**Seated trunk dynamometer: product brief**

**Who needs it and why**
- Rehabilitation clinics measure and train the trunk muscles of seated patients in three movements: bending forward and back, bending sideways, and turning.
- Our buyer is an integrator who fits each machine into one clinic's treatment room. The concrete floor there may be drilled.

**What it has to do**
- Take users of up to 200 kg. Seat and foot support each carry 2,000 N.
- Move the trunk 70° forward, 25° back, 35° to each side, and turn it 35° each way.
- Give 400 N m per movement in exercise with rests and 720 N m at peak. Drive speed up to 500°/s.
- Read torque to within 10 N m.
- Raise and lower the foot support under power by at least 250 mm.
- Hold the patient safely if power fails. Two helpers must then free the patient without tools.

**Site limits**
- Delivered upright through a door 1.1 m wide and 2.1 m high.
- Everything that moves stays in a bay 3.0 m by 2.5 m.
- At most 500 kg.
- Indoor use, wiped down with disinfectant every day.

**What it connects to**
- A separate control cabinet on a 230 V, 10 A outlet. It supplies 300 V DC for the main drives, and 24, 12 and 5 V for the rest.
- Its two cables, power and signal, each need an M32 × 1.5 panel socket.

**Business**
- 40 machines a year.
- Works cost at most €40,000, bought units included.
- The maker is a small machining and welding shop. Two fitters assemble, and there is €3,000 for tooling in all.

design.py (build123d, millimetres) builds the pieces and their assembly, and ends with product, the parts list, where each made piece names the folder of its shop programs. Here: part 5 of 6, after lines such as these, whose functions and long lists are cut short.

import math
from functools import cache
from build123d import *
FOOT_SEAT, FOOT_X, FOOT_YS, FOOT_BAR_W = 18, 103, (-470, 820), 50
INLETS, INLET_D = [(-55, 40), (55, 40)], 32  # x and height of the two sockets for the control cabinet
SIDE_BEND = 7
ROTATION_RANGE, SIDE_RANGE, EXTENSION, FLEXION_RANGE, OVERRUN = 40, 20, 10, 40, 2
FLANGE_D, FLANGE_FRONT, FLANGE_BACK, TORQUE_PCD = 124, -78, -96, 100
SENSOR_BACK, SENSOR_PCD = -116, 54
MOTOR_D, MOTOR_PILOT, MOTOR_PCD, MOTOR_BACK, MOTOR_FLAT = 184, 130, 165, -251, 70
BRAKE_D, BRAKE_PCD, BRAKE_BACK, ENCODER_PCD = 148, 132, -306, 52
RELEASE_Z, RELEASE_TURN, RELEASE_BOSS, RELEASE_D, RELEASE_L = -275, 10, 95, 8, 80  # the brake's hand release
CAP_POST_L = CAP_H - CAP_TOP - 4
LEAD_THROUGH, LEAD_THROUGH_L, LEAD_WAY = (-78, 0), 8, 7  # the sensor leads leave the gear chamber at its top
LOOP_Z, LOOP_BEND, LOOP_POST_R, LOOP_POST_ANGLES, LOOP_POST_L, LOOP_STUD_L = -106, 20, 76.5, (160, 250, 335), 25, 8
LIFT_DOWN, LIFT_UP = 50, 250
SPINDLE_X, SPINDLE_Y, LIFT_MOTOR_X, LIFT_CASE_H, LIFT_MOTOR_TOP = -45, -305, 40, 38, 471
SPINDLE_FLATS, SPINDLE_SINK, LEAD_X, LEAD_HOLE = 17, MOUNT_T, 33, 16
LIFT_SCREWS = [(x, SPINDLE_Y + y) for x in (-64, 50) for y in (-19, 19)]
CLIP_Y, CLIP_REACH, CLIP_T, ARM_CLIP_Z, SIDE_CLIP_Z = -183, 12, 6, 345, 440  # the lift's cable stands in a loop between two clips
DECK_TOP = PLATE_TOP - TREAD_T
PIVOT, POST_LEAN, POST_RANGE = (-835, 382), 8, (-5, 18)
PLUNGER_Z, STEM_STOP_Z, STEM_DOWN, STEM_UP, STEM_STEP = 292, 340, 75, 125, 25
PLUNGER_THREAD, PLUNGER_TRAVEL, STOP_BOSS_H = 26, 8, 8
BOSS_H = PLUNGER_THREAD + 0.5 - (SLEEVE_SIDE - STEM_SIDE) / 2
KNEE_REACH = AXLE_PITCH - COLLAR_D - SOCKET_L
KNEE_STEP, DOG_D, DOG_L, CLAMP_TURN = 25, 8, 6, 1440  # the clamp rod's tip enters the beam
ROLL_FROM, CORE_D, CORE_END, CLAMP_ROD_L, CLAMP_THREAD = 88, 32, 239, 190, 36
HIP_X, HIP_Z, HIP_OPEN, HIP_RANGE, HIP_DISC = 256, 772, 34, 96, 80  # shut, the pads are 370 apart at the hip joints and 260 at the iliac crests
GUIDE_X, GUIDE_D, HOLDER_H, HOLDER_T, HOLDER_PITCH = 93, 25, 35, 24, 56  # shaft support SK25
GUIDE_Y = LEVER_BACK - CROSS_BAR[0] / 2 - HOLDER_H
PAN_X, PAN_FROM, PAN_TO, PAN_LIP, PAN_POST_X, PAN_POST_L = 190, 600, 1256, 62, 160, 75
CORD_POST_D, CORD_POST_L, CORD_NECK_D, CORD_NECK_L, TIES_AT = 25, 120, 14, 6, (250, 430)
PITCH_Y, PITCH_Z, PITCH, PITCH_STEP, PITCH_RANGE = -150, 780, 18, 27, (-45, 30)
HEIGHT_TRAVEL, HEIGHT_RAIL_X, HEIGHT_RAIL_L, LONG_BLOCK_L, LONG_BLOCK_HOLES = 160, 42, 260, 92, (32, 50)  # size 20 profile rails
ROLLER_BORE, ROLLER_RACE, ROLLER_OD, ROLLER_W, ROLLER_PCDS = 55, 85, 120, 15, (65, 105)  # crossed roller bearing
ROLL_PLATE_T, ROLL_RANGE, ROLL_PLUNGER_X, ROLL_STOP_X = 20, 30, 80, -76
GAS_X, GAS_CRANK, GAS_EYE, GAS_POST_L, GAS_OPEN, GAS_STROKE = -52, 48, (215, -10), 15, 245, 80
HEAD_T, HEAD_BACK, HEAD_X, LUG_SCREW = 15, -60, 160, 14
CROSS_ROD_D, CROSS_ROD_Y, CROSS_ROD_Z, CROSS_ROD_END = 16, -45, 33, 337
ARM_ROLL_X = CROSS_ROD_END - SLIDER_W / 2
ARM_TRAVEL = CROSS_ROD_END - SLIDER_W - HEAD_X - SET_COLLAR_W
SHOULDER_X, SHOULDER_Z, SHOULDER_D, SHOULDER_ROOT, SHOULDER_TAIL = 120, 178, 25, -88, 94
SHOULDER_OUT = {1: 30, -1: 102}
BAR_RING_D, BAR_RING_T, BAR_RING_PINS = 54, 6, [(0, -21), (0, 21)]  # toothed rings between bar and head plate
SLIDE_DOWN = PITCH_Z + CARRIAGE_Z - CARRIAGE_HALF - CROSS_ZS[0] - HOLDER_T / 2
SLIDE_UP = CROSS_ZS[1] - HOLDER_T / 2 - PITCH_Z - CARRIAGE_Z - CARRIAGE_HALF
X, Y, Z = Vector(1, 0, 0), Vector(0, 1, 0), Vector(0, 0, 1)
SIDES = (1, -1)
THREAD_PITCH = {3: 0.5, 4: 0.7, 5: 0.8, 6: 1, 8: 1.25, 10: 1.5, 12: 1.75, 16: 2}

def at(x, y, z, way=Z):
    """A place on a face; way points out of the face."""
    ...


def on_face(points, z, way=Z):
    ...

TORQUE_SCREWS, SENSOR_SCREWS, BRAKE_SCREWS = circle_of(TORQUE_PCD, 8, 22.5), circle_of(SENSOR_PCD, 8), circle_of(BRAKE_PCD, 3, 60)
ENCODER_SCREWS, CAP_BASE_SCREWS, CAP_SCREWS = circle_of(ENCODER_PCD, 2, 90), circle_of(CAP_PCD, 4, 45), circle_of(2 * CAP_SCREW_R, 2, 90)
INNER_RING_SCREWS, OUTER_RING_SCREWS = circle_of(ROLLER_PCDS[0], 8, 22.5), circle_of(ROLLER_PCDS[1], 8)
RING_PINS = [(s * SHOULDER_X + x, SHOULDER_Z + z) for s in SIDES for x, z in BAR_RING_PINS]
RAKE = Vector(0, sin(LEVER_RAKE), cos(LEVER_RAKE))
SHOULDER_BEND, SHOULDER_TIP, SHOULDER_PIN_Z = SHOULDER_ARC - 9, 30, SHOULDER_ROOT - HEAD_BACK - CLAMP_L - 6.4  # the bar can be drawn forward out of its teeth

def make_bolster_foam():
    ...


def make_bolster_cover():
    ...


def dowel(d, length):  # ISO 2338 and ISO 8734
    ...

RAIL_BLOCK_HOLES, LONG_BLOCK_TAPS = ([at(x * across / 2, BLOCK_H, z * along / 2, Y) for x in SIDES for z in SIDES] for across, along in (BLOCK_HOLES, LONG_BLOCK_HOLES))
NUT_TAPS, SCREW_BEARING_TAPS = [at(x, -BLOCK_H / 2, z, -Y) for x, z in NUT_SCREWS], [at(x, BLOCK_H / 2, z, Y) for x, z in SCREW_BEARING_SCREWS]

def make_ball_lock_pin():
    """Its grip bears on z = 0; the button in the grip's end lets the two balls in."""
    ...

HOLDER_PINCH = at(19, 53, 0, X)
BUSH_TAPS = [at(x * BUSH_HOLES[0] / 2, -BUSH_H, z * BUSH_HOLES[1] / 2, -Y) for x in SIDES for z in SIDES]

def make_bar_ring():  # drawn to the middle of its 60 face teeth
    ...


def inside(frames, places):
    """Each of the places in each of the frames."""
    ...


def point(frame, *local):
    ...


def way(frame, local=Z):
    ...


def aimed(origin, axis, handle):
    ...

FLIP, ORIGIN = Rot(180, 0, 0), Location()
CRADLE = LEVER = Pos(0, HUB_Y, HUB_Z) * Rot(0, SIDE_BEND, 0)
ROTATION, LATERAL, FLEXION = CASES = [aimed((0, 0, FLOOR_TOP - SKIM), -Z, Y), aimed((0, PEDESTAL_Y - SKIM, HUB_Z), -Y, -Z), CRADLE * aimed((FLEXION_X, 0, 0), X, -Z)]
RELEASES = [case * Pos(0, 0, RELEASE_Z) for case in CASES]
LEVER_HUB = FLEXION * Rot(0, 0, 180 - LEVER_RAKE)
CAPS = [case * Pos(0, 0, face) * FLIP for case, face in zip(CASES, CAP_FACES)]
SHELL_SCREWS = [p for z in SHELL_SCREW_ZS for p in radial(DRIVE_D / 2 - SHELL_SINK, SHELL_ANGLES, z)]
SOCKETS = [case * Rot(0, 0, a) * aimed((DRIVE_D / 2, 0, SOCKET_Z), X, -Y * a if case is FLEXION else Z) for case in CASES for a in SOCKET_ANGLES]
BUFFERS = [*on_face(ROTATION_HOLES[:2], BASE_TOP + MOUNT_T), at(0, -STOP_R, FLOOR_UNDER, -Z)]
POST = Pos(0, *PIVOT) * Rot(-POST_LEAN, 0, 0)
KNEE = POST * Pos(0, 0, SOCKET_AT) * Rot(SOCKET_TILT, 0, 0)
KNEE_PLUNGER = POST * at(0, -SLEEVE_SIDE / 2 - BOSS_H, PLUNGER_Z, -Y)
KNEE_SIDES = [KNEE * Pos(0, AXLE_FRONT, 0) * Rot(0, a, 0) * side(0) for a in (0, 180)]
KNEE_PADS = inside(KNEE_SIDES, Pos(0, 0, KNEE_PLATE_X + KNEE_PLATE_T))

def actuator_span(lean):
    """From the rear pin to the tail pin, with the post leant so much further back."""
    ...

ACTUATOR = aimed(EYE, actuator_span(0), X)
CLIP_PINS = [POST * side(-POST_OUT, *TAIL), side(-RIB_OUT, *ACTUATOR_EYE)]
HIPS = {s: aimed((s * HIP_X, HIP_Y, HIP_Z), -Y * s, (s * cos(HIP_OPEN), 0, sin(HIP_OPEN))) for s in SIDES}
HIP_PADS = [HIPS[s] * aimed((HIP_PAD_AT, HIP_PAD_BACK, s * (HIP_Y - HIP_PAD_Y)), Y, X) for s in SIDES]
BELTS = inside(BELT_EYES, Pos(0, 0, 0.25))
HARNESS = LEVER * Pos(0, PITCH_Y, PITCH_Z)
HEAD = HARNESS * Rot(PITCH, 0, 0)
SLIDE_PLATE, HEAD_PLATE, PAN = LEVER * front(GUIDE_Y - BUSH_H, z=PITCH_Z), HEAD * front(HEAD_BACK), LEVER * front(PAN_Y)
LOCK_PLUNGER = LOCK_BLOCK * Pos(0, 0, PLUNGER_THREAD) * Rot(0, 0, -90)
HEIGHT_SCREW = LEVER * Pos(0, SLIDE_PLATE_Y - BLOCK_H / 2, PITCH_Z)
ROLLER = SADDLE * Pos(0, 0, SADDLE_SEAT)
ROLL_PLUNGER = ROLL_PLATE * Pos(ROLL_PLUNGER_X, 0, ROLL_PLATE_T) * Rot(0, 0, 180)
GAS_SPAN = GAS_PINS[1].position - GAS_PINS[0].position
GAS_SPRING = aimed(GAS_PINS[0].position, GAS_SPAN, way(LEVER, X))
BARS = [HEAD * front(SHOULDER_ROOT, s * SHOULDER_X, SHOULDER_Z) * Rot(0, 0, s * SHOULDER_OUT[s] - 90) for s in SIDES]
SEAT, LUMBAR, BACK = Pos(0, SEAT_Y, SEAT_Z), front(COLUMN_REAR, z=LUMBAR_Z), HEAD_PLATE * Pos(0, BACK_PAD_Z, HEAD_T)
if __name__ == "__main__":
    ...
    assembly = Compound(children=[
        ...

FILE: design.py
        *[*inside(BARS, Pos(0, 0, SHOULDER_ROOT - HEAD_BACK + HEAD_T + 2 * BAR_RING_T) * FLIP), *[HEAD_PLATE * Pos(s * SHOULDER_X, SHOULDER_Z, HEAD_T) for s in SIDES]] * make_bar_ring(),  # Bar ring
        *inside(HEAD_PLATE, on_face(RING_PINS, 1)) * dowel(6, 18),  # Ring pin
        *inside(BARS, aimed((SHOULDER_D / 2, 0, SHOULDER_PIN_Z), X, Z)) * make_ball_lock_pin(),  # Bar stop pin
        *BARS * make_bolster_foam(),  # Bolster foam
        *BARS * make_bolster_cover(),  # Bolster cover
    ])

    # ------------------------------------------------------------ pieces
    def made(material, finish, names):
        return {name: {"folder": name.lower().replace(" ", "_"), "material": material, "finish": finish} for name in names.split(", ")}

    def standard(size, names):
        return {name: {"bought": size} for name in names.split(", ")}

    def unit(name, material, finish, grams, threads=()):
        return {"bought": name, "material": material, "finish": finish, "grams": grams, **({"threads": threads} if threads else {})}

    def thread(d, length, places=(ORIGIN,), male=False, pitch=None):
        return [{"male": male, "d": d, "pitch": pitch or THREAD_PITCH[d], "from": point(p, 0, 0, 0), "to": point(p, 0, 0, -length)} for p in places]

    def lever(stud, grams):
        return unit(f"adjustable clamping lever M10 x {stud}, lever 92 mm, zinc", "zinc", BLACK, grams, thread(10, stud, male=True))

    STEEL, ALUMINIUM, STAINLESS, HARD, ALLOY = "mild steel S235", "aluminium 6061-T6", "stainless steel 304", "bearing steel 100Cr6", "alloy steel 42CrMo4"
    SILVER, DARK, BLACK, BLUE = "#b4b7bb paint", "#3c3e42 paint", "black paint", "#0b46d2 plastic"
    TAPER, IDLE = "taper roller bearing 30212, 60 x 110 x 23.75", "self-aligning ball bearing 2208-2RS, 40 x 80 x 23"
    REDUCER = "cycloidal reducer 59:1, size 145, component set without output bearing, with a blind input hub of 40, 720 N m, 1450 N m in an emergency stop"
    MOTOR = "disc-rotor DC servo motor 300 V, 4920 rpm, 7.5 N m at 14 A in duty S3 25 %, 13.6 N m peak at 25 A"
    BRAKE, ENCODER, RING_ENCODER = "spring-applied holding brake 24 N m, 24 V 40 W, with encoder seat and self-returning hand release", "incremental kit encoder 1000 lines, 5 V, bore 8", "absolute magnetic ring encoder 18 bit, 5 V"
    LIFT = "lead screw drive with travelling nut, worm gear motor 24 V, wrap-spring brake and hand crank socket, 6000 N, 10 mm/s, stroke 300"
    LINEAR = "medical linear actuator 24 V with wrap-spring brake and hand release, 10000 N, 5 mm/s, 270 shut, stroke 100"
    PLUNGER, STOP = "index plunger M16x1.5, pin 8, travel 8, with rest position", "emergency stop button 22 mm, 2 NC, 24 V"
    SENSING_PLUNGER = "index plunger M16x1.5, pin 8, travel 8, with rest position and position sensor 24 V"
    HEIGHT = "lead screw Tr16 x 4, self-locking, travel 160, with bronze block nut, thrust bearing block and knob"
    ROLL_BEARING, GAS = "crossed roller bearing 55 x 120 x 15 with mounting holes, sealed, 1250 N m", "gas spring 8/19, 300 N, damped both ways, stroke 80, 245 open, with eyes of 10"
    CHEST = "chest belt, 35 mm webbing, 1300 mm on a locking reel, with tongue and buckle"
    BELT = "two-point lap belt, 48 mm webbing, lets out to 1000 mm, with anchor plates, buckle and tongue"
    pieces = {
        **made(STEEL, SILVER, "Base tube, Front plate, Rear plate, Foot bar, Deck bar, Outrigger, Foot post, Hub plate, Pedestal, Gusset, Cradle plate, Right column side, Left column side, Column floor, Rail plate, "
               "Seat plate, Lift plate, Lift arm, Deck, Rim, Rib, Cross rib, Post hub, Post tube, Tail bar, Plunger boss, Stop boss, Cross bar, Tie rod, Index strip"),
        **made("structural steel S355", SILVER, "Cradle ring, Cradle cap, Back frame, Lever rail, Lever foot, Lever web, Cheek"),
        **made(STEEL, DARK, "Front deck, Rear deck"),
        **made("structural steel S355", DARK, "Hip arm, Hip plate, Belt lug"),
        **made(STEEL, SILVER, "Hip boss"),
        **made("structural steel S355", "nickel", "Knee stem, Knee socket, Clamp boss"),
        **made(ALLOY, "steel", "Output shaft, Preload spacer"),
        **made(ALLOY, "zinc steel", "Output hub, Lever hub, Hub washer, Stop bush"),
        **made(ALLOY, "chrome", "Cross rod, Pitch barrel"),
        **made(ALUMINIUM, "aluminium", "Gear housing, Motor adapter, Motor shell, End plate, Trunnion plate, Cap base, Cap, Idle hub, Tail sleeve, End washer, Knee beam, Knee axle, Axle collar, Knee plate, Roll core, "
               "Stop block, Slide plate, Lock block, Saddle, Roll plate, Balancer post, Harness arm, Head lug, Head plate, Rod block, Slider, Arm axle, Shoulder clamp"),
        **made("aluminium 5052-H32", "aluminium", "Column cover, Back cover, Back pan, Loop guide"),
        **made(STAINLESS, "stainless steel", "Pivot pin, Hip washer, Shoulder bar, Rib shim"),
        **made(ALLOY, "blackened steel", "Clamp rod"),
        **made("acetal (POM)", "black plastic", "Liner"),
        **made("TPU", "black plastic", "Buffer"),
        **made("rubber", "#15181d rubber", "Tread, Post wiper"),
        **made("FR4", "green plastic", "Amplifier board"),
        **made("plywood", "plywood", "Seat board, Lumbar pad board, Back pad board, Hip pad board, Knee pad board"),
        **made("foam", "#d9d2b6 plastic", "Seat foam, Lumbar pad foam, Back pad foam, Hip pad foam, Knee pad foam, Thigh roll foam, Arm roll foam, Bolster foam"),
        **made("leather", BLUE, "Seat cover, Lumbar pad cover, Back pad cover, Hip pad cover, Knee pad cover, Thigh roll cover, Arm roll cover, Bolster cover"),

        "Taper bearing outer ring": unit(TAPER, HARD, "steel", 290),
        "Taper bearing inner ring": unit(TAPER, HARD, "steel", 590),
        "Idle bearing outer ring": unit(IDLE, HARD, "steel", 230),
        "Idle bearing inner ring": unit(IDLE, HARD, "steel", 280),
        "Shaft seal": unit("rotary shaft seal 90 x 110 x 12", "rubber NBR", "black rubber", 60),
        "Input seal": unit("rotary shaft seal 40 x 62 x 7, FKM", "rubber FKM", "black rubber", 16),
        "Grease plug": unit("screw plug DIN 906 M10 x 1, with thread sealant", "steel", "zinc steel", 4, thread(10, 8, male=True, pitch=1)),
        "Lead-through": unit("potted oil-tight lead-through M12 x 1.5 with O-ring, 12 cores with plugs", "brass", "nickel", 14, thread(12, LEAD_THROUGH_L, male=True, pitch=1.5)),
        "Loop post": unit("male-female hexagon standoff M4 x 25 + 8, 7 across flats, brass", "brass", "nickel", 9, thread(4, LOOP_STUD_L, male=True) + thread(4, 8, [Pos(0, 0, LOOP_POST_L)])),
        "Loop tie": unit("nylon cable tie, 2.5 wide, round post and lead", "PA6", "white plastic", 0.2),
        "Reducer case": unit(REDUCER, "steel", "blackened steel", 3000),
        "Reducer output": unit(REDUCER, "steel", "steel", 900, thread(12, 21, on_face(SENSOR_SCREWS, SENSOR_BACK))),
        "Reducer input": unit(REDUCER, "steel", "steel", 310),
        "Motor stator": unit(MOTOR, "steel", BLACK, 7200, thread(6, 14, on_face(BRAKE_SCREWS, MOTOR_BACK, -Z))),
        "Motor rotor": unit(MOTOR, "steel", "steel", 900),
        "Brake body": unit(BRAKE, "steel", "zinc steel", 3800, thread(3, 8, on_face(ENCODER_SCREWS, BRAKE_BACK, -Z))),
        "Brake disc": unit(BRAKE, "steel", "steel", 415),
        "Release yoke": unit(BRAKE, "steel", "zinc steel", 135, thread(6, 11, [at(RELEASE_BOSS, 0, 0, X)])),
        "Release handle": unit("lever handle 8 x 80, M6, with a red ball knob of 25", "steel", "red plastic", 42, thread(6, 9, male=True)),
        "Side stop pin": unit("hardened locking pin 12 x 30 with a neodymium magnet in its knob", HARD, "steel", 43), "Flexion stop pin": unit("hardened locking pin 14 x 80 with a neodymium magnet in its knob", HARD, "steel", 118),
        "Motor encoder": unit(ENCODER, "PC", "black plastic", 20),
        "Code disc": unit(ENCODER, "aluminium", "aluminium", 8),
        "Output encoder reader": unit(RING_ENCODER, "aluminium", BLACK, 12),
        "Output encoder ring": unit(RING_ENCODER, "steel", "blackened steel", 130),
        "Torque sensor": unit("strain-gauge torque flange 1000 N m, limit 2000 N m, 350 ohm bridge, 5 V", "steel", "steel", 1450, thread(10, 19, on_face(TORQUE_SCREWS, FLANGE_BACK))),
        "Shaft key": unit("parallel key DIN 6885 A 6 x 6 x 20", "steel C45", "steel", 5),
        "Ring key": unit("parallel key DIN 6885 A 16 x 10 x 40", "steel C45", "steel", 46),
        "Cap standoff": unit("male-female hexagon standoff M4 x 30 + 6, 7 across flats, brass", "brass", "nickel", 10, thread(4, 6, male=True) + thread(4, 8, [Pos(0, 0, CAP_POST_L)])),
        "Toothed ring": unit("weld-on serrated locking ring 46 x 30, 60 teeth", "steel", "blackened steel", 30),
        "Bar ring": unit("serrated locking ring 54 x 25, 60 teeth, with two dowel holes, stainless", STAINLESS, "stainless steel", 82),
        "Hip stop pin": unit("hardened dowel pin 8 m6 x 28, steel, ISO 8734", "steel", "steel", 11), "Roll stop pin": unit("hardened dowel pin 8 m6 x 32, steel, ISO 8734", "steel", "steel", 13),
        "Pitch stop pin": unit("hardened dowel pin 10 m6 x 80, steel, ISO 8734", "steel", "steel", 49), "Bar stop pin": unit("ball lock pin 6 x 25 with push button, stainless", STAINLESS, "stainless steel", 19),
        "Cable tie": unit("nylon cable tie, 4.8 wide, round rail and lead", "PA6", "grey plastic", 1),
        "Board spacer": unit("spacer sleeve 6 x 3.2 x 8", "PA6", "white plastic", 0.2),
        "Drive socket": unit("angled M23 power socket with keyed plug, 6 poles, M20 x 1.5, 630 V 30 A", "zinc", "nickel", 130, thread(20, 7, male=True, pitch=1.5)),
        "Signal socket": unit("angled M23 signal socket with keyed plug, 17 poles, M20 x 1.5, 125 V 3 A, which takes no power plug", "zinc", "nickel", 130, thread(20, 7, male=True, pitch=1.5)),
        "Inlet socket": unit("circular panel socket M32 x 1.5, key N, power insert 630 V 30 A", "aluminium", "nickel", 70, thread(INLET_D, 14, male=True, pitch=1.5)),
        "Signal inlet": unit("circular panel socket M32 x 1.5, key W, 55-pole signal insert", "aluminium", "nickel", 70, thread(INLET_D, 14, male=True, pitch=1.5)),
        "Inlet nut": unit("lock nut M32 x 1.5, 36 across flats", "brass", "nickel", 14, thread(INLET_D, 5, [FLIP], pitch=1.5)),
        "Levelling foot": unit("levelling foot 44, M16 x 40, with lock nut", "steel", "black rubber", 190, thread(16, 56 - FOOT_SEAT, [Pos(0, 0, 56)], male=True)),
        "Deck grommet": unit("rubber grommet for a 40 hole", "rubber", "black rubber", 8),
        "Cable clip": unit("cable clamp for a cable of 7, with an M5 insert", "PA6", "black plastic", 3, thread(5, CLIP_T, [Pos(0, 0, CLIP_T)])),
        "Lead grommet": unit("push-in rubber grommet for a 16 hole and a lead of 6", "rubber", "black rubber", 2),
        "Stop button": unit(STOP, "PA6", "red plastic", 35),
        "Stop contacts": unit(STOP, "PA6", "black plastic", 40),
        "Profile rail": unit("profile rail 20, 500 long", HARD, "steel", 1100),
        "Rail block": unit("carriage for profile rail 20, standard, 17.8 kN", HARD, "steel", 300, thread(5, 6, RAIL_BLOCK_HOLES)),
        "Height rail": unit("profile rail 20, 260 long", HARD, "steel", 570),
        "Height block": unit("carriage for profile rail 20, long, 21.2 kN", HARD, "steel", 390, thread(5, 6, LONG_BLOCK_TAPS)),
        "Height screw": unit(HEIGHT, "steel", "steel", 400), "Height nut": unit(HEIGHT, "phosphor bronze", "brass", 240, thread(6, 14, NUT_TAPS)),
        "Height bearing": unit(HEIGHT, "aluminium", "aluminium", 110, thread(6, 14, SCREW_BEARING_TAPS)),
        "Roll bearing inner ring": unit(ROLL_BEARING, HARD, "steel", 300), "Roll bearing outer ring": unit(ROLL_BEARING, HARD, "steel", 700, thread(5, ROLLER_W, on_face(OUTER_RING_SCREWS, ROLLER_W))),
        "Gas spring tube": unit(GAS, "steel", BLACK, 110), "Gas spring rod": unit(GAS, "steel", "chrome", 60),
        "Gas spring post": unit("hexagon standoff M8 x 15, male and female", "steel", "zinc steel", 18, thread(8, 12, male=True) + thread(8, 11, [Pos(0, 0, GAS_POST_L)])),
        "Gas spring screw": unit("shoulder screw 10 x 12, M8", "steel", "blackened steel", 19, thread(8, 8, male=True)),
        "Load cell": unit("tension and compression load cell 10 kN, 64 x 22, two bridges with amplifiers, 24 V, 4 to 20 mA", STAINLESS, "stainless steel", 380),
        "Lift spindle": unit(LIFT, "steel", "steel", 1400, thread(10, 24, [Pos(0, 0, -SPINDLE_SINK) * FLIP])),
        "Lift drive": unit(LIFT, "aluminium", BLACK, 2100, thread(8, 15, on_face([(x - SPINDLE_X, y - SPINDLE_Y) for x, y in LIFT_SCREWS], 0, -Z))),
        "Actuator case": unit(LINEAR, "aluminium", BLACK, 1344),
        "Actuator rod": unit(LINEAR, "steel", BLACK, 476),
        "Post bush": unit("flanged plain bush 25 x 28 x 21.5", "PA6", "grey plastic", 5),
        "Plunger body": unit(PLUNGER, "steel", "blackened steel", 35, thread(16, PLUNGER_THREAD, male=True, pitch=1.5)),
        "Plunger pin": unit(PLUNGER, "steel", "black plastic", 35),
        **{f"{name} plunger body": unit(SENSING_PLUNGER, "steel", "blackened steel", 40, thread(16, PLUNGER_THREAD, male=True, pitch=1.5)) for name in ("Lock", "Roll", "Pitch")},
        **{f"{name} plunger pin": unit(SENSING_PLUNGER, "steel", "black plastic", 35) for name in ("Lock", "Roll", "Pitch")},
        "Pitch bush": unit("flanged plain bush 60 x 65 x 22, dry-running", "PA6", "grey plastic", 16),
        "Bar sensor": unit("inductive sensor M8 x 1 x 30 with lock nut, flush, normally closed, 24 V, range 2 on all metals", "brass", "nickel", 14, thread(8, 13, male=True, pitch=1)),
        "Star knob": unit("star knob DIN 6336, 40, steel bush bored 8 H7, with 3 mm cross hole", "PA6", "black plastic", 25),
        "Hip lever": lever(25, 200), "Slider lever": lever(20, 195), "Shoulder lever": lever(50, 255),
        "Tee nut": unit("tee nut M8", "steel", "zinc steel", 7, thread(8, 15, [Pos(0, 0, 1.5)])),
        "Belt screw": unit("shoulder screw 10 x 3.5, M8", "steel", "blackened steel", 14, thread(8, 8, male=True)),
        "Belt anchor": unit(BELT, "steel", BLACK, 50), "Short belt": unit(BELT, "fabric", "black plastic", 20), "Long belt": unit(BELT, "fabric", "black plastic", 35),
        "Buckle": unit(BELT, "steel", "black plastic", 130), "Buckle tongue": unit(BELT, "steel", "chrome", 45),
        "Chest belt reel": unit(CHEST, "steel", "black plastic", 420), "Chest belt tongue": unit(CHEST, "steel", "chrome", 25), "Chest belt buckle": unit(CHEST, "steel", "black plastic", 130),
        "Tube plug": unit("tube plug 38 x 6", "TPE", "grey plastic", 12),
        "Tail pin": unit("clevis pin 12 x 77, grooved, hardened to 10.9", ALLOY, "zinc steel", 74), "Eye pin": unit("clevis pin 12 x 47, grooved, hardened to 10.9", ALLOY, "zinc steel", 47),
        "Earth lock washer": unit("serrated lock washer DIN 6798 A M6", "steel", "zinc steel", 0.4), "Earth lug": unit("crimped ring terminal M6, 4 mm2", "copper", "tin", 2),
        "Guide rod": unit("hardened and ground shaft 25 h6, cut to 569", "hardened shaft steel", "chrome", 2190),
        "Rod holder": unit("shaft support SK25", "aluminium", "aluminium", 130, thread(6, 18, [HOLDER_PINCH * Pos(0, 0, -20)])),
        "Ball bush": unit("self-aligning high-load linear ball bush 25 in a closed housing 78 x 67, 6700 N", "aluminium", "aluminium", 660, thread(10, 22, BUSH_TAPS)),
        "Pan standoff": unit("hexagon standoff M8 x 75, male and female", "steel", "zinc steel", 85, thread(8, 12, male=True) + thread(8, 16, [Pos(0, 0, PAN_POST_L)])),
        "Cord post": unit("hexagon standoff M8 x 120, male and female", "steel", "zinc steel", 135, thread(8, 12, male=True) + thread(8, 16, [Pos(0, 0, CORD_POST_L)])),
        "Balancer": unit("constant-force spring balancer with a drum lock against a broken spring, set from 240 to 340 N, stroke 400, 3 mm cord of 5 kN", "aluminium", BLACK, 3200, thread(5, 12, on_face([(s * 40, 0) for s in SIDES], 0, -Z))),
        "Draw-wire sensor": unit("draw-wire position sensor 500 mm, 5 V", "aluminium", BLACK, 180, thread(5, 12, on_face([(s * 14, 0) for s in SIDES], 0, -Z))),
        "Rod collar": unit("clamp collar 16 x 28 x 12", "steel", "stainless steel", 38),
        **{name: unit("large washer ISO 7093 M8", "steel", "stainless steel", 6) for name in ("Rod washer", "Cord washer")},

        # Cap screws are of class 12.9, and all screws in drives, cradle, lever and harness get medium thread-locker.
        **standard("ISO4762 M3x10", "Reader screw, Encoder screw"), **standard("ISO4762 M3x16", "Board screw"), **standard("ISO4762 M4x16", "Cap base screw"),
        **standard("ISO4762 M5x16", "Saddle screw"), **standard("ISO4762 M5x20", "Rail screw, Block screw"), **standard("ISO4762 M5x25", "Height rail screw, Roll bearing screw, Roll plate screw"),
        **standard("ISO4762 M6x10", "Outer stop screw, Earth screw"), **standard("ISO4762 M6x20", "Height nut screw"),
        **standard("ISO4762 M6x25", "Holder screw"), **standard("ISO4762 M6x30", "Holder pinch screw, Load cell screw, Height bearing screw"), **standard("ISO4762 M6x65", "Brake screw"),
        **standard("ISO4762 M8x16", "Lift drive screw, Inner stop screw, Chest belt screw"), **standard("ISO4762 M8x20", "Head screw"), **standard("ISO4762 M8x25", "Pad screw, Stem stop screw, Lock block screw"),
        **standard("ISO4762 M8x30", "Adapter screw, Barrel screw, Back pad screw, Lumbar pad screw"), **standard("ISO4762 M10x45", "Pinch screw"), **standard("ISO4762 M8x50", "Reducer screw"),
        **standard("ISO4762 M10x25", "Flange screw, Motor screw, Lever screw, Slide screw"), **standard("ISO4762 M10x30", "Harness arm screw, Balancer post screw"),
        **standard("ISO4762 M10x40", "Face screw, Hub screw, Spindle screw, Stop block screw"), **standard("ISO4762 M10x50", "Arm axle screw"), **standard("ISO4762 M12x25", "Cradle screw, Sensor screw"),
        **standard("ISO4762 M12x50", "Buffer screw"), **standard("ISO4762 M12x60", "Arm bolt"), **standard("ISO4762 M16x40", "Preload screw"),
        **standard("ISO7380 M4x10", "Cover screw, Back cover screw"), **standard("ISO7380 M4x12", "Cap screw"), **standard("ISO7380 M4x8", "Liner screw, Deck screw, Loop guide screw"),
        **standard("ISO7380 M5x12", "Pan unit screw, Side clip screw"), **standard("ISO7380 M5x25", "Arm clip screw"), **standard("ISO7380 M6x12", "Deck bar screw, Cheek screw"),
        **standard("TAPPING 4.8x16", "Knee rim screw"), **standard("ISO2338 6x18", "Ring pin"), **standard("ISO7380 M8x16", "Pan screw, Rod screw, Cord screw"), **standard("ISO7380 M8x20", "Hip pad screw"),
        **standard("ISO10642 M5x12", "Shell screw"), **standard("ISO10642 M8x20", "End screw"), **standard("ISO10642 M8x45", "Idle hub screw"), **standard("WOOD 5x16", "Knee pad screw"),
        **standard("ISO7040 M12", "Arm nut"), **standard("DIN6799 10", "Pin clip"), **standard("ISO2338 10x32", "Hub dowel"), **standard("ISO7380 M8x25", "Column screw"),
        **standard("ISO2338 8x20", "Floor dowel"), **standard("ISO2338 3x14", "Knob pin"),
    }
    pieces["Clamp rod"]["threads"] = thread(12, CLAMP_THREAD, [Pos(0, 0, CLAMP_THREAD)], male=True)
    pieces["Clamp boss"]["threads"] = thread(12, BOSS_H, [Pos(0, 0, BOSS_H)])

    def copies(text, n=1):
        """'Cap' is the n-th copy, 'Cap 2' the second, 'Cap 1-3' a run, and 'Cap screw x2' the n-th set of two."""
        found = []
        for item in text.split(", "):
            name, _, last = item.rpartition(" ")
            if last[0] == "x" and last[1:].isdigit():
                numbers = range((n - 1) * int(last[1:]) + 1, n * int(last[1:]) + 1)
            elif last[0].isdigit():
                numbers = range(int(last.split("-")[0]), int(last.split("-")[-1]) + 1)
            else:
                name, numbers = item, [n]
            found += [f"{name}-{k}" for k in numbers]
        return found

    # ------------------------------------------------------------ bodies
    def drive_case(n):
        return copies("Gear housing, Grease plug x2, Taper bearing outer ring x2, Shaft seal, Output encoder reader, Reader screw x2, Reducer case, Reducer screw x12, Motor adapter, Adapter screw x8, "
                      "Input seal, Lead-through, Loop post x4, Loop tie, Loop guide, Loop guide screw x2, Motor stator, Motor screw x4, "
                      "Brake body, Brake screw x3, Motor encoder, Encoder screw x2, Motor shell, Shell screw x8, Drive socket, Signal socket, Cap base, Cap base screw x4, Board spacer x4, Amplifier board, Board screw x4, Cap standoff x2, Cap, Cap screw x2", n)

    def drive_output(n):
        return copies("Output shaft, Taper bearing inner ring x2, Preload spacer, Hub washer, Preload screw, Output encoder ring, Torque sensor, Flange screw x8, Sensor screw x8, Reducer output", n)

    AXES, HANDS = {1: "rotation", 2: "side bend", 3: "flexion"}, {1: "right", 2: "left"}
    bodies = {
        "base": copies("Base tube 1-2"),
        "column": drive_case(1) + copies("End plate, Face screw x8, Stop bush 3, Buffer 3, Buffer screw 3, Toothed ring 3-4, Right column side, Left column side, Column floor, Rail plate, Column screw x22, Floor dowel x4, Seat plate, Back frame, Column cover, Back cover, Cover screw x4, "
                                         "Back cover screw x6, Cable clip 2, Side clip screw, Stop button, Stop contacts, Profile rail x2, Rail screw x18, Lift spindle, Spindle screw, Load cell, Load cell screw x4, Seat board, Seat foam, Seat cover, "
                                         "Lumbar pad board, Lumbar pad foam, Lumbar pad cover, Tee nut x8, Pad screw x4, Lumbar pad screw x4"),
        "cradle": drive_output(2) + drive_case(3) + copies("Output hub 2, Hub screw 9-16, Hub dowel 3-4, Stop block, Stop block screw x3, Cradle plate, Cradle ring x2, Cradle cap x2, Cradle screw x4, Pinch screw x4, "
                                                           "Ring key, Trunnion plate, Idle bearing inner ring"),
        "lever": drive_output(3) + copies("Lever hub, Idle hub, Idle bearing outer ring, Lever rail x2, Cross bar x2, Tie rod x2, Tube plug x2, Lever foot, Lever web, Lever screw x4, Idle hub screw, Rod holder x4, Holder pinch screw x4, Holder screw x8, Guide rod x2, "
                                          "Flexion stop pin x2, Index strip, Cable tie x2, Pan standoff x4, Back pan, Pan screw x4, Balancer, Draw-wire sensor, Pan unit screw x4"),
        **{f"{axis} rotor": copies("Motor rotor, Shaft key x2, Reducer input, Brake disc, Code disc", n) for n, axis in AXES.items()},
        **{f"{axis} release": copies("Release yoke, Release handle", n) for n, axis in AXES.items()},
        "footplate": copies("Rail block x4, Lift plate, Block screw x16, Lift arm, Lift drive, Lift drive screw x4, Deck, Rim, Rib x2, Cross rib x4, Post hub, Post bush x2, Lead grommet, Tread, Arm bolt x3, Arm nut x3, Eye pin, Pin clip 2, "
                            "Rib shim x2, Cable clip, Arm clip screw"),
        "post": copies("Cheek x2, Cheek screw x2, Post tube, Post wiper, Tail bar, Plunger boss, Plunger body, Pivot pin, End washer, End screw, Tail pin, Pin clip, Tail sleeve x2, Liner x2, Liner screw x2, Stop boss, Stem stop screw"),
        "actuator": copies("Actuator case"),
        "actuator rod": copies("Actuator rod"),
        "knee plunger": copies("Plunger pin"),
        "knee stem": copies("Knee stem, Knee socket, Clamp boss, Liner 3-4, Liner screw 3-4"),
        "knee clamp": copies("Clamp rod, Star knob, Knob pin"),
        "knee beam": copies("Knee beam, Knee axle x2, Axle collar x4, Knee plate x2, Knee pad screw x6, Knee rim screw x4, Knee pad board x2, Knee pad foam x2, Knee pad cover x2, Roll core x4, Thigh roll foam x4, Thigh roll cover x4, "
                            "End washer 2-5, End screw 2-5"),
        **{f"{hand} hip pad": copies(f"Hip arm, Hip boss, Toothed ring, Hip plate, Belt lug, Hip stop pin, Hip washer, Hip lever, Hip pad board, Hip pad foam, Hip pad cover, Hip pad screw x2, Belt screw, Tee nut {9 + 2 * n}-{10 + 2 * n}", n)
           for n, hand in HANDS.items()},
        "right belt": copies("Belt anchor 1, Short belt, Buckle tongue"),
        "left belt": copies("Belt anchor 2, Long belt, Buckle"),
        "carriage": copies("Ball bush x4, Slide plate, Slide screw x16, Lock block, Lock block screw x2, Lock plunger body, Balancer post, Balancer post screw, Cord post, Cord washer x2, Cord screw x2, "
                           "Height rail x2, Height rail screw x10, Height bearing, Height bearing screw x4"),
        "slide lock": copies("Lock plunger pin"),
        "height knob": copies("Height screw"),
        "saddle": copies("Height block x2, Saddle, Saddle screw x8, Height nut, Height nut screw x2, Roll bearing inner ring, Roll bearing screw x8"),
        "roll plunger": copies("Roll plunger pin"),
        "harness arm": copies("Roll bearing outer ring, Roll plate, Roll plate screw x8, Roll stop pin, Roll plunger body, Harness arm, Harness arm screw x4, Pitch bush x2, Pitch stop pin, Pitch plunger body, "
                              "Gas spring post, Gas spring screw"),
        "gas spring": copies("Gas spring tube"),
        "gas spring rod": copies("Gas spring rod"),
        "pitch plunger": copies("Pitch plunger pin"),
        "harness": copies("Pitch barrel, Head lug x2, Barrel screw x8, Head plate, Rod block x2, Head screw x12, Back pad board, Back pad foam, Back pad cover, Back pad screw x2, Tee nut 9-10, Cross rod x2, Rod collar x4, "
                          "Rod washer x4, Rod screw x4, Shoulder clamp x2, Shoulder lever x2, Inner stop screw x2, Outer stop screw x2, Bar ring 3-4, Ring pin x4, "
                          "Bar sensor x2, Gas spring screw 2, Chest belt reel, Chest belt tongue, Chest belt buckle, Chest belt screw x2"),
        **{f"{hand} arm roll": copies("Slider, Arm axle, Arm axle screw, Arm roll foam, Arm roll cover", n) for n, hand in HANDS.items()},
        **{f"{hand} arm clamp": copies("Slider lever", n) for n, hand in HANDS.items()},
        **{f"{hand} shoulder bar": copies("Shoulder bar, Bar ring, Bar stop pin, Bolster foam, Bolster cover", n) for n, hand in HANDS.items()},
    }

    # ------------------------------------------------------------ joins; welds are MIG fillets, TIG on stainless; rail and web are welded through to the lever's foot, and the stem to the knee socket
    def join(kind, first, second, numbers=(1,)):
        return [[a, b, kind] for n in numbers for a in copies(first, n) for b in copies(second, n)]

    BOTH = (1, 2)
    joins = [
        *join("weld", "Base tube x2", "Front plate, Rear plate, Foot bar x2, Deck bar, Hub plate, Pedestal"), *join("weld", "Outrigger", "Base tube, Foot post", BOTH), *join("weld", "Gusset", "Base tube, Pedestal 1", BOTH),
        *join("weld", "Right column side, Left column side", "Seat plate, Back frame"), *join("weld", "Seat plate", "Back frame"), *join("press", "Column floor", "Floor dowel x4"),
        *join("weld", "Lift plate", "Lift arm"), *join("weld", "Deck", "Rim, Rib x2, Cross rib x4"), *join("weld", "Rib", "Post hub 1, Cross rib x2", BOTH),
        *join("weld", "Cheek x2", "Post tube, Tail bar"), *join("weld", "Post tube", "Plunger boss, Stop boss"), *join("weld", "Knee socket", "Knee stem, Clamp boss"), *join("press", "Clamp rod", "Knob pin"),
        *join("weld", "Back frame", "Toothed ring 3-4"), *join("weld", "Lever rail", "Lever foot, Lever web"), *join("weld", "Lever foot", "Lever web"),
        *join("weld", "Hip arm", "Hip boss, Hip plate, Toothed ring", BOTH), *join("weld", "Hip plate", "Belt lug", BOTH), *join("weld", "Shoulder bar", "Bar ring", BOTH), *join("weld", "Lever rail x2", "Cross bar x2, Tie rod x2"),
        *join("weld", "Cross bar x2", "Index strip"), *join("magnet", "Pedestal", "Side stop pin x2"), *join("magnet", "Lever hub", "Flexion stop pin x2"),
        *join("press", "Motor adapter", "Input seal", AXES), *[j for n in AXES for j in join("tie", f"Loop post {4 * n}", f"Loop tie {n}")],
        *join("press", "Gear housing", "Taper bearing outer ring x2, Shaft seal", AXES), *join("press", "Output shaft", "Taper bearing inner ring x2", AXES), *join("glue", "Output shaft", "Output encoder ring", AXES),

        *join("press", "Motor rotor", "Shaft key x2", AXES), *join("glue", "Motor rotor", "Code disc", AXES), *join("press", "Output hub", "Hub dowel x2", BOTH), *join("press", "Idle hub", "Idle bearing outer ring"),
        *join("press", "Trunnion plate", "Idle bearing inner ring"), *join("press", "Post hub", "Post bush x2"), *join("press", "Hip arm", "Hip stop pin", BOTH), *join("snap", "Shoulder bar", "Bar stop pin", BOTH), *join("press", "Lever rail", "Tube plug", BOTH),
        *join("press", "Seat board", "Tee nut 1-4"), *join("press", "Lumbar pad board", "Tee nut 5-8"), *join("press", "Back pad board", "Tee nut 9-10"),
        *join("press", "Hip pad board 1", "Tee nut 11-12"), *join("press", "Hip pad board 2", "Tee nut 13-14"),
        *join("clamp", "Cradle ring 1, Cradle cap 1", "Gear housing 3"), *join("clamp", "Cradle ring 2, Cradle cap 2", "Motor shell 3"),
        *join("press", "Harness arm", "Pitch bush x2, Pitch stop pin"), *join("press", "Roll plate", "Roll stop pin"), *join("press", "Head plate", "Ring pin x4"), *join("press", "Bar ring 3", "Ring pin 1-2"), *join("press", "Bar ring 4", "Ring pin 3-4"),
        *join("glue", "Stop bush", "Buffer", range(1, len(BUFFERS) + 1)), *join("glue", "Post tube", "Post wiper"),
        *[j for n in BOTH for j in join("clamp", f"Guide rod {n}", f"Rod holder {n}, Rod holder {n + 2}") + join("clamp", f"Cross rod {n}", f"Rod collar {n}, Rod collar {n + 2}")],
        *join("press", "Gear housing 3", "Ring key"), *join("tie", "Lever rail 2", "Cable tie x2"), *join("glue", "Deck", "Tread"), *join("press", "Deck", "Lead grommet"),
        *[j for pad, numbers in (("Seat", [1]), ("Lumbar pad", [1]), ("Back pad", [1]), ("Hip pad", BOTH), ("Knee pad", BOTH)) for j in join("glue", f"{pad} board", f"{pad} foam, {pad} cover", numbers)],  # covers are stapled too
        *join("glue", "Thigh roll foam", "Roll core, Thigh roll cover", (1, 2, 3, 4)), *join("glue", "Arm roll foam", "Arm axle, Arm roll cover", BOTH),
        *join("overmould", "Bolster foam", "Shoulder bar", BOTH), *join("glue", "Bolster foam", "Bolster cover", BOTH),
    ]

    # ------------------------------------------------------------ joints
    def joint(name, kind, on, moves, frame, axis, span=None, **more):
        return {"name": name, "type": kind, "on": on, "moves": moves, "at": point(frame, 0, 0, 0), "axis": list(way(frame, axis)), **({"range": list(span)} if span else {}), **more}

    def stop(name, value, between):
        return {"joint": name, "at": value, "between": copies(between)}

    STROKE = [round(actuator_span(lean).length - actuator_span(0).length, 1) for lean in POST_RANGE]
    SHOULDER_RANGE = (-16, 104)
    joints = [
        joint("rotation", "hinge", "base", "column", ROTATION, -Z, (-ROTATION_RANGE, ROTATION_RANGE)),
        joint("side bend", "hinge", "base", "cradle", CRADLE, Y, (-SIDE_RANGE - SIDE_BEND, SIDE_RANGE - SIDE_BEND)),
        joint("flexion", "hinge", "cradle", "lever", CRADLE, X, (-EXTENSION, FLEXION_RANGE)),
        *[joint(f"{axis} rotor", "hinge", on, f"{axis} rotor", case, Z * s) for axis, on, case, s in zip(AXES.values(), ("column", "base", "cradle"), CASES, (1, -1, 1))],
        # Without power a brake is open for as long as its red knob is pulled, with 45 N. A second helper holds the lever by its hooks meanwhile, with 250 N at most.
        *[joint(f"{axis} release", "hinge", on, f"{axis} release", RELEASES[n - 1], Y, (0, RELEASE_TURN), holds_by=copies("Release yoke, Brake body", n)) for (n, axis), on in zip(AXES.items(), ("column", "base", "cradle"))],
        joint("footplate lift", "slide", "column", "footplate", Pos(SPINDLE_X, SPINDLE_Y, DECK_TOP), Z, (-LIFT_DOWN, LIFT_UP)),
        joint("post lean", "hinge", "footplate", "post", POST, -X),
        joint("actuator swing", "hinge", "footplate", "actuator", ACTUATOR, X),
        joint("knee post", "slide", "actuator", "actuator rod", ACTUATOR, Z, STROKE),
        joint("knee plunger", "slide", "post", "knee plunger", KNEE_PLUNGER, Z, (0, PLUNGER_TRAVEL), holds_by=copies("Plunger pin, Plunger body")),
        joint("knee height", "slide", "post", "knee stem", POST, Z, (-STEM_DOWN, STEM_UP), after={"knee plunger": PLUNGER_TRAVEL}, holds_by=copies("Plunger pin, Knee stem")),
        # The rear rolls, 550 to 700 from the lumbar pad, lie on the thighs and brace the knees; the front ones serve the longest legs.
        joint("knee clamp", "screw", "knee stem", "knee clamp", KNEE, Z, (0, CLAMP_TURN), pitch=THREAD_PITCH[12]),
        joint("knee reach", "slide", "knee stem", "knee beam", KNEE, Y, (-KNEE_REACH, 0), after={"knee clamp": CLAMP_TURN}, holds_by=copies("Clamp rod, Knee beam")),
        # In moving exercise the plungers of slide, roll and pitch are parked, so that the harness follows the trunk on its balancer and gas spring; all three are in for static tests and for getting in.
        # The chest belt is drawn round the back pad's ends, between the cross rods, and pulls in line with the pitch axis: it takes the push of flexion, and the back pad that of extension.
        # The arm rolls under the arms and the bars over the shoulders keep the harness from riding along the trunk.
        # The bars near the thighs beyond 45 degrees of trunk: while they are in, the controller ends flexion there, and the leading stop pin is moved to its second hole.
        # For deeper flexion their ball lock pins are pulled and they are drawn out.
        joint("slide lock", "slide", "carriage", "slide lock", LOCK_PLUNGER, Z, (0, PLUNGER_TRAVEL), holds_by=copies("Lock plunger pin, Lock plunger body")),
        joint("harness slide", "slide", "lever", "carriage", LEVER * Pos(GUIDE_X, GUIDE_Y, PITCH_Z), Z, (-SLIDE_DOWN, SLIDE_UP), after={"slide lock": PLUNGER_TRAVEL}, holds_by=copies("Lock plunger pin, Index strip")),
        joint("harness height", "slide", "carriage", "saddle", HEIGHT_SCREW, Z, (-HEIGHT_TRAVEL, 0), holds_by=copies("Height nut, Height screw")),
        joint("height knob", "hinge", "carriage", "height knob", HEIGHT_SCREW, Z),
        joint("roll plunger", "slide", "harness arm", "roll plunger", ROLL_PLUNGER, Z, (0, PLUNGER_TRAVEL), holds_by=copies("Roll plunger pin, Roll plunger body")),
        joint("harness roll", "hinge", "saddle", "harness arm", ROLLER, -Z, (-ROLL_RANGE, ROLL_RANGE), after={"roll plunger": PLUNGER_TRAVEL}, holds_by=copies("Roll plunger pin, Saddle")),
        joint("pitch plunger", "slide", "harness arm", "pitch plunger", HARNESS, Z, (0, PLUNGER_TRAVEL), holds_by=copies("Pitch plunger pin, Pitch plunger body")),
        joint("harness pitch", "hinge", "harness arm", "harness", HARNESS, X, PITCH_RANGE, after={"pitch plunger": PLUNGER_TRAVEL}, holds_by=copies("Pitch plunger pin, Pitch barrel")),
        joint("gas spring swing", "hinge", "harness arm", "gas spring", GAS_SPRING, X),
        joint("gas spring", "slide", "gas spring", "gas spring rod", GAS_SPRING, Z, (GAS_OPEN - GAS_STROKE - GAS_SPAN.length, GAS_OPEN - GAS_SPAN.length)),
    ]
    stops = [
        stop("footplate lift", -LIFT_DOWN, "Lift arm, Column floor"), stop("footplate lift", LIFT_UP, "Lift drive, Lift spindle"),
        stop("knee height", -STEM_DOWN, "Knee stem, Stem stop screw"), stop("knee height", STEM_UP, "Knee stem, Stem stop screw"),
        stop("knee reach", 0, "Axle collar 1, Knee socket"), stop("knee reach", -KNEE_REACH, "Axle collar 2, Knee socket"),
        stop("harness slide", -SLIDE_DOWN, "Ball bush, Rod holder 1"), stop("harness slide", SLIDE_UP, "Ball bush 2, Rod holder 3"),
        stop("harness height", 0, "Height nut, Height bearing"), stop("harness height", -HEIGHT_TRAVEL, "Height nut, Height screw"),
        *[stop("harness roll", s * ROLL_RANGE, "Roll stop pin, Saddle") for s in SIDES], *[stop("harness pitch", a, "Head lug, Pitch stop pin") for a in PITCH_RANGE],
        *[stop(f"{axis} release", a, f"Release handle {n}, Motor shell {n}") for n, axis in AXES.items() for a in (0, RELEASE_TURN)],
    ]
    for (n, hand), s in zip(HANDS.items(), SIDES):
        swing = [a - SHOULDER_OUT[s] for a in SHOULDER_RANGE]
        joints += [
            joint(f"{hand} hip pad", "hinge", "column", f"{hand} hip pad", HIPS[s], Z, (0, HIP_RANGE), holds_by=copies(f"Toothed ring {n}, Toothed ring {n + 2}")),  # in steps of 6 degrees, the teeth parting by 1 mm
            joint(f"{hand} belt", "hinge", f"{hand} hip pad", f"{hand} belt", BELTS[n - 1], -Z * s, slack=True),
            joint(f"{hand} arm clamp", "screw", f"{hand} arm roll", f"{hand} arm clamp", HEAD * Pos(s * ARM_ROLL_X, CROSS_ROD_Y), -Z, (0, 45), pitch=THREAD_PITCH[10]),
            joint(f"{hand} arm roll", "slide", "harness", f"{hand} arm roll", HEAD * Pos(s * ARM_ROLL_X, CROSS_ROD_Y), -X * s, (0, ARM_TRAVEL), after={f"{hand} arm clamp": 45}, holds_by=copies("Slider lever, Cross rod 2", n)),
            # The bar is drawn 1.4 forward to turn it, and pushed back into its teeth; the clamp keeps it there
            joint(f"{hand} shoulder bar", "hinge", "harness", f"{hand} shoulder bar", BARS[n - 1], Z * s, swing, holds_by=copies("Shoulder clamp, Shoulder bar", n)),
        ]
        stops += [
            *[stop(f"{hand} hip pad", a, f"Hip stop pin {n}, Back frame") for a in (0, HIP_RANGE)],
            stop(f"{hand} arm roll", 0, f"Slider {n}, Rod washer {2 * n}"), stop(f"{hand} arm roll", ARM_TRAVEL, f"Slider {n}, Rod collar {2 * n}"),
            stop(f"{hand} shoulder bar", swing[0], f"Bar stop pin {n}, Inner stop screw {n}"), stop(f"{hand} shoulder bar", swing[1], f"Bar stop pin {n}, Outer stop screw {n}"),
        ]

    # ------------------------------------------------------------ order of assembly
    def put(text, towards=None, travel=70, n=1, **more):
        return {"put": [text] if text[0] == "@" else copies(text, n), **({} if towards is None else {"from": list(towards), "travel": travel}), **more}

    def group(name, *steps):
        return {"group": name, "steps": list(steps)}

    def pad(name, frame, n=1, nuts=None):
        up = way(frame)
        return group(f"{name.lower()} {n}", put(f"{name} board", n=n), *([put(f"Tee nut {nuts}", up)] if nuts else []), put(f"{name} foam", up, n=n), put(f"{name} cover", up, 90, n))

    def buffers(numbers, towards):
        return [*[put(f"{name} {numbers}", towards) for name in ("Stop bush", "Buffer")], put(f"Buffer screw {numbers}", towards, 80)]

    def drive_cap(n):
        back = way(CAPS[n - 1])
        return [put(name, back, n=n) for name in ("Cap base", "Cap base screw x4", "Board spacer x4", "Amplifier board", "Board screw x4", "Cap standoff x2", "Cap", "Cap screw x2")]

    def drive_sockets(n):
        return [put(name, way(place), 12, n) for name, place in zip(("Drive socket", "Signal socket"), SOCKETS[2 * n - 2:])]

    def drive(n):
        out, case, last = way(CASES[n - 1]), CASES[n - 1], n == len(AXES)
        fore, aft = lambda text, travel=80: put(text, out, travel, n), lambda text, travel=80: put(text, -out, travel, n)
        shell_screws = [put(f"Shell screw {8 * n - 7 + k}", way(case * place), 20) for k, place in enumerate(SHELL_SCREWS)]
        return [
            # Both cones are pressed before the reducer's case is there, with the torque flange's solid rim on a tube anvil; the reducer's floating output hangs free in the tube.
            group(f"output {n}", put("Torque sensor", n=n), aft("Reducer output"), fore("Sensor screw x8"), fore("Output shaft"), fore("Flange screw x8"),
                  fore("Output encoder ring", 140), fore(f"Taper bearing inner ring {2 * n}", 130), fore("Preload spacer", 110)),
            group(f"gearing {n}", put("Motor adapter", n=n), aft("Input seal"), aft("Lead-through"), fore("Reducer case, Reducer input"), fore("Reducer screw x12")),
            group(f"motor {n}", put("Motor stator, Motor rotor", n=n), put("Shaft key x2", way(case, -X), 10, n)),
            group(f"drive {n}", put("Gear housing", n=n), aft(f"Taper bearing outer ring {2 * n}", 130), fore(f"Taper bearing outer ring {2 * n - 1}"), aft("Output encoder reader", 110), aft("Reader screw x2", 110),
                  aft(f"Loop post {4 * n - 3}-{4 * n - 1}", 120), aft(f"@output {n}", 220), fore(f"Taper bearing inner ring {2 * n - 1}", 90), fore("Shaft seal"), fore("Lever hub 1" if last else "Output hub"), fore("Hub washer"), fore("Preload screw"),
                  aft("Loop guide", 90), aft("Loop guide screw x2", 90), aft(f"Loop post {4 * n}", 90), put("Loop tie", n=n, in_place="tied"), aft(f"@gearing {n}"), aft("Adapter screw x8"),
                  aft(f"@motor {n}"), aft("Motor screw x4"), aft("Brake body, Brake disc, Release yoke"), aft("Brake screw x3"), aft("Motor encoder, Code disc"), aft("Encoder screw x2"),
                  put(f"Grease plug {2 * n - 1}", way(case, X), 20), put(f"Grease plug {2 * n}", way(case, -X), 20), aft("Motor shell", 160), *drive_sockets(n), aft("Trunnion plate 1" if last else "End plate"), *shell_screws, *([put("Ring key", way(case, Y), 10)] if last else drive_cap(n))),
        ]

    def hip(n, s):
        up = way(HIP_PADS[n - 1])
        return [
            pad("Hip pad", HIP_PADS[n - 1], n, f"{9 + 2 * n}-{10 + 2 * n}"),
            group(f"hip arm {n}", put("Hip arm", n=n), put("Hip boss", -Y, n=n), put("Toothed ring", Y, n=n), put("Hip plate", -Y, n=n), put("Belt lug", -Y, n=n), put("Hip stop pin", Y, n=n), put(f"@hip pad {n}", up), put("Hip pad screw x2", -up, n=n),
                  put(("Belt anchor 1, Short belt, Buckle tongue", "Belt anchor 2, Long belt, Buckle")[n - 1], -Y), put("Belt screw", -Y, n=n)),
            put(f"@hip arm {n}", -Y, 22), put("Hip washer", Y, n=n), put("Hip lever", Y, 30, n),
        ]

    def knee_side(n):
        out = way(KNEE_SIDES[n - 1])
        rolls = [step for k in (2 * n - 1, 2 * n) for step in (group(f"thigh roll {k}", put("Roll core", n=k), put("Thigh roll foam", out, 160, k), put("Thigh roll cover", out, 160, k)), put(f"@thigh roll {k}", out, 210))]
        return [pad("Knee pad", KNEE_PADS[n - 1], n), group(f"knee side {n}", put(f"@knee pad {n}"), put("Knee plate", -out, n=n), put("Knee pad screw x3, Knee rim screw x2", -out, n=n)),
                put("Axle collar x2", out, 230, n), put(f"@knee side {n}", out, 220), *rolls, put(f"End washer {2 * n}-{2 * n + 1}", out), put(f"End screw {2 * n}-{2 * n + 1}", out)]

    def harness_side(n, s):
        out, ahead, up = way(HEAD, X * s), way(HEAD, -Y), way(HEAD)
        return [
            group(f"arm roll {n}", put("Slider", n=n), put("Arm axle", ahead, n=n), put("Arm axle screw", -ahead, n=n), put("Arm roll foam", ahead, 220, n), put("Arm roll cover", ahead, 240, n)),
            put("Rod collar x2", out, 180, n), put(f"@arm roll {n}", out), put("Rod washer x2", out, n=n), put("Rod screw x2", out, n=n), put("Slider lever", -up, 25, n),
            group(f"bolster {n}", put("Shoulder bar", n=n), put("Bar ring", -ahead, 100, n), put("Bolster foam", n=n, in_place="poured"), put("Bolster cover", ahead, 400, n)),
            put("Ring pin x2", ahead, n=n), put(f"Bar ring {n + 2}", ahead), put(f"@bolster {n}", ahead, 110), put("Bar stop pin", way(BARS[n - 1], X), 40, n), put("Inner stop screw, Outer stop screw", -ahead, n=n), put("Shoulder lever", out, n=n),
            put("Bar sensor", -up, 20, n),
        ]

    RIGHT, UPWARD, UP_POST, BEHIND, AHEAD = way(LEVER, X), way(LEVER), way(POST), way(POST, Y), way(HEAD, -Y)
    # The base stands on trestles, open from below, and gets its feet last. The machine is lifted upright, with the seat off, by a four-leg sling:
    # two shackles in the pedestal's ears and two M12 eye bolts with nuts in the seat plate, all above its centre of gravity.
    order = [
        put("Base tube x2"), put("Foot bar x2", -Z), put("Deck bar", Z), put("Front plate", -Y), put("Rear plate", Y), put("Hub plate", Z), put("Pedestal", Z, 90), put("Gusset x2", Z, 90),
        put("Outrigger 1", X), put("Outrigger 2", -X), put("Foot post 1", X), put("Foot post 2", -X),
        put("Inlet socket, Signal inlet", -Y), put("Inlet nut x2", path=[[0, 9, 0], [0, 0, 100]]), put("Earth lock washer", Z), put("Earth lug", Z), put("Earth screw", Z),
        put("Front deck, Rear deck", Z), put("Deck screw x8, Deck bar screw x2", Z), put("Deck grommet x3", Z, 10),
        *buffers("1-2", Z),

        *drive(2), put("@drive 2", Y, 100), put("Face screw 9-16", -Y, 110), put("Hub dowel 3-4", -Y),
        group("cradle", put("Cradle plate"), put("Cradle ring x2", -Y), put("Cradle screw x4", Y), put("Stop block", Y), put("Stop block screw x3", -Y)),  # the saddles are screwed tight with a 216 mandrel lying in them
        put("@cradle", -Y, 60), put("Hub screw 9-16", -Y, 140), put("Side stop pin x2", Y, 40), put("Release handle 2", -Z, 30),
        *drive(3), put("@drive 3", -Y, 140), put("Cradle cap x2", -Y, 130), put("Pinch screw x4", -Y, 150), put("Release handle 3", -UPWARD, 30),
        put("Idle hub", -RIGHT), put("Idle bearing inner ring, Idle bearing outer ring", -RIGHT),
        group("lever", put("Cross bar x2, Tie rod x2"), put("Lever rail 1", RIGHT), put("Lever rail 2", -RIGHT), put("Lever foot", way(LEVER, -RAKE)), put("Lever web", way(LEVER_HUB, -Y)), put("Index strip", -Y),
              put("Tube plug x2", -Y)),
        put("@lever", way(LEVER, RAKE)), put("Lever screw 1-2", path=[list(way(LEVER, RAKE) * 90), list(way(LEVER_HUB, -Y) * 300)]), put("Lever screw 3-4", way(LEVER, RAKE)), put("Idle hub screw", -RIGHT),
        put("Flexion stop pin x2", RIGHT, 90), put("Cable tie x2", in_place="tied"), *drive_cap(3),

        *drive(1),
        group("lift carriage", put("Lift plate"), put("Lift arm", -Y), put("Cable clip", X), put("Arm clip screw", -X)),
        # The sides are welded to seat plate and back frame on a jig that stands for floor and rail plate.
        group("column", put("Seat plate"), put("Right column side", X), put("Left column side", -X), put("Back frame", Y), put("Toothed ring 3-4", -Y),
              put("Column floor", -Z), put("Floor dowel 1-2", X), put("Floor dowel 3-4", -X), put("Rail plate", -Y, 130), put("Column screw 1-11", X), put("Column screw 12-22", -X), put("Load cell", -Z), put("Load cell screw x4", -Z),
              put("@drive 1", path=[[0, 0, 77], [0, 300, 0]]), put("Face screw x8", -Z), put("Hub dowel x2", -Z), *buffers("3", -Z),
              put("Profile rail x2", -Y, 130), put("Rail screw x18", -Y, 130), put("Rail block 1, Rail block 3", Z, 460), put("Rail block 2, Rail block 4", Z, 370), put("@lift carriage", -Y, 100), put("Block screw x16", -Y, 100),
              put("Cable clip 2", -Y), put("Side clip screw", X), put("Stop button", -X), put("Stop contacts", path=[[20, 0, 0], [0, 130, 0]]),
              put("Column cover", -Y, 260), put("Cover screw 1, Cover screw 3", -Y), put("Cover screw 2, Cover screw 4", Z), put("Back cover", Y), put("Back cover screw x6", Y), put("Release handle", Y, 50)),
        put("@column", Z), put("Hub screw x8", -Z, 100),

        group("footplate", put("Deck"), put("Rib x2", -Y, 560), put("Cross rib x4", -Z), put("Rim", -Z, 130), put("Post hub", X), put("Post bush 1", X), put("Post bush 2", -X), put("Lead grommet", -Z), put("Tread", Z, 150),
              put("Lift spindle, Lift drive", Z, 130), put("Lift drive screw x4", -Z)),
        put("@footplate", path=[[0, 0, 70], [0, -340, 0]]), put("Rib shim x2", path=[[0, 0, -60], [0, -500, 0]]), put("Arm bolt x3", X, 310), put("Arm nut x3", -X, 260), put("Spindle screw", -Z, 190),
        group("post", put("Post tube"), put("Plunger boss", -BEHIND), put("Stop boss", BEHIND), put("Tail bar", -BEHIND), put("Cheek 1", X), put("Cheek 2", -X), put("Liner 1", -UP_POST, 100), put("Liner 2", UP_POST), put("Liner screw x2", BEHIND),
              put("Post wiper", UP_POST), put("Cheek screw 1", X), put("Cheek screw 2", -X)),
        put("@post", -Y, 160), put("Pivot pin", -X, 90), put("End washer", X), put("End screw", X),
        put("Actuator case, Actuator rod", -Z, 50), put("Eye pin", -X), put("Tail sleeve x2", -Z), put("Tail pin", -X, 90), put("Pin clip 1", way(CLIP_PINS[0], -X), 15), put("Pin clip 2", -Y, 15),
        group("knee stem", put("Knee socket"), put("Knee stem", -UP_POST), put("Clamp boss", way(KNEE)), put("Liner 3", way(KNEE, Y)), put("Liner 4", way(KNEE, -Y)), put("Liner screw 3-4", way(KNEE))),
        put("@knee stem", UP_POST, 350), put("Stem stop screw", BEHIND), put("Plunger body, Plunger pin", -BEHIND),
        put("Knee beam", way(KNEE, -Y), 290), put("Knee axle x2", X, 280), *knee_side(1), *knee_side(2), put("Clamp rod", way(KNEE)), put("Star knob", way(KNEE)), put("Knob pin", X),

        pad("Seat", SEAT, nuts="1-4"), put("@seat 1", Z, 20), put("Pad screw x4", -Z, 30), pad("Lumbar pad", LUMBAR, nuts="5-8"), put("@lumbar pad 1", -Y), put("Lumbar pad screw x4", Y), *hip(1, 1), *hip(2, -1),

        group("back pan", put("Back pan"), put("Balancer, Draw-wire sensor", -Y), put("Pan unit screw x4", Y)),
        *[group(f"guide {n}", put("Guide rod", n=n), put(f"Ball bush {2 * n - 1}", -UPWARD, 260), put(f"Ball bush {2 * n}", UPWARD, 400), put("Rod holder", -UPWARD, n=n), put(f"Rod holder {n + 2}", UPWARD),
                put(f"Holder pinch screw {n}, Holder pinch screw {n + 2}", -RIGHT)) for n in BOTH],
        put("@guide 1", -Y), put("@guide 2", -Y), put("Holder screw x8", -Y),
        group("carriage", put("Slide plate"), put("Balancer post, Cord post, Lock block", Y), put("Balancer post screw, Lock block screw x2", -Y), put("Height rail x2", -Y), put("Height rail screw x10", -Y),
              put("Height screw, Height nut, Height bearing", -Y), put("Height bearing screw x4", Y)),
        put("@carriage", -Y, 140), put("Slide screw x16", -Y), put("Lock plunger body, Lock plunger pin", RIGHT), put("Cord washer x2", Y), put("Cord screw x2", Y),
        put("Pan standoff x4", Y), put("@back pan", Y, 80), put("Pan screw x4", Y),
        put("Height block x2", -UPWARD, 265), put("Saddle", -Y), put("Saddle screw x8, Height nut screw x2", -Y), put("Roll bearing inner ring, Roll bearing outer ring", -Y), put("Roll bearing screw x8", -Y),
        group("harness arm", put("Harness arm"), put("Pitch bush 1, Pitch stop pin", RIGHT, 80), put("Pitch bush 2", -RIGHT), put("Roll plate", Y), put("Harness arm screw x4, Roll stop pin", Y)),
        put("@harness arm", -Y), put("Roll plate screw 1-2, Roll plate screw 4-8", -Y, 340), put("Roll plate screw 3", path=[[0, -40, 0], list(UPWARD * 60), [0, -300, 0]]), put("Roll plunger body, Roll plunger pin", -Y),
        put("Pitch barrel", RIGHT), put("Head lug 1", RIGHT), put("Head lug 2", -RIGHT), put("Barrel screw 1-4", RIGHT), put("Barrel screw 5-8", -RIGHT), put("Pitch plunger body, Pitch plunger pin", UPWARD),
        put("Gas spring post", -RIGHT), put("Gas spring tube, Gas spring rod", -RIGHT), put("Gas spring screw x2", -RIGHT),  # hooked in with the head tilted back and the spring all but open
        put("Head plate", AHEAD), put("Rod block x2, Shoulder clamp x2", -AHEAD), put("Head screw x12", AHEAD), put("Cross rod x2", RIGHT, 500),  # the blocks' screws get their torque with the rods in
        pad("Back pad", BACK, nuts="9-10"), put("@back pad 1", AHEAD), put("Back pad screw x2", -AHEAD),
        put("Chest belt reel, Chest belt tongue, Chest belt buckle", -AHEAD), put("Chest belt screw x2", -AHEAD), *harness_side(1, 1), *harness_side(2, -1), put("Levelling foot x6", -Z),
    ]
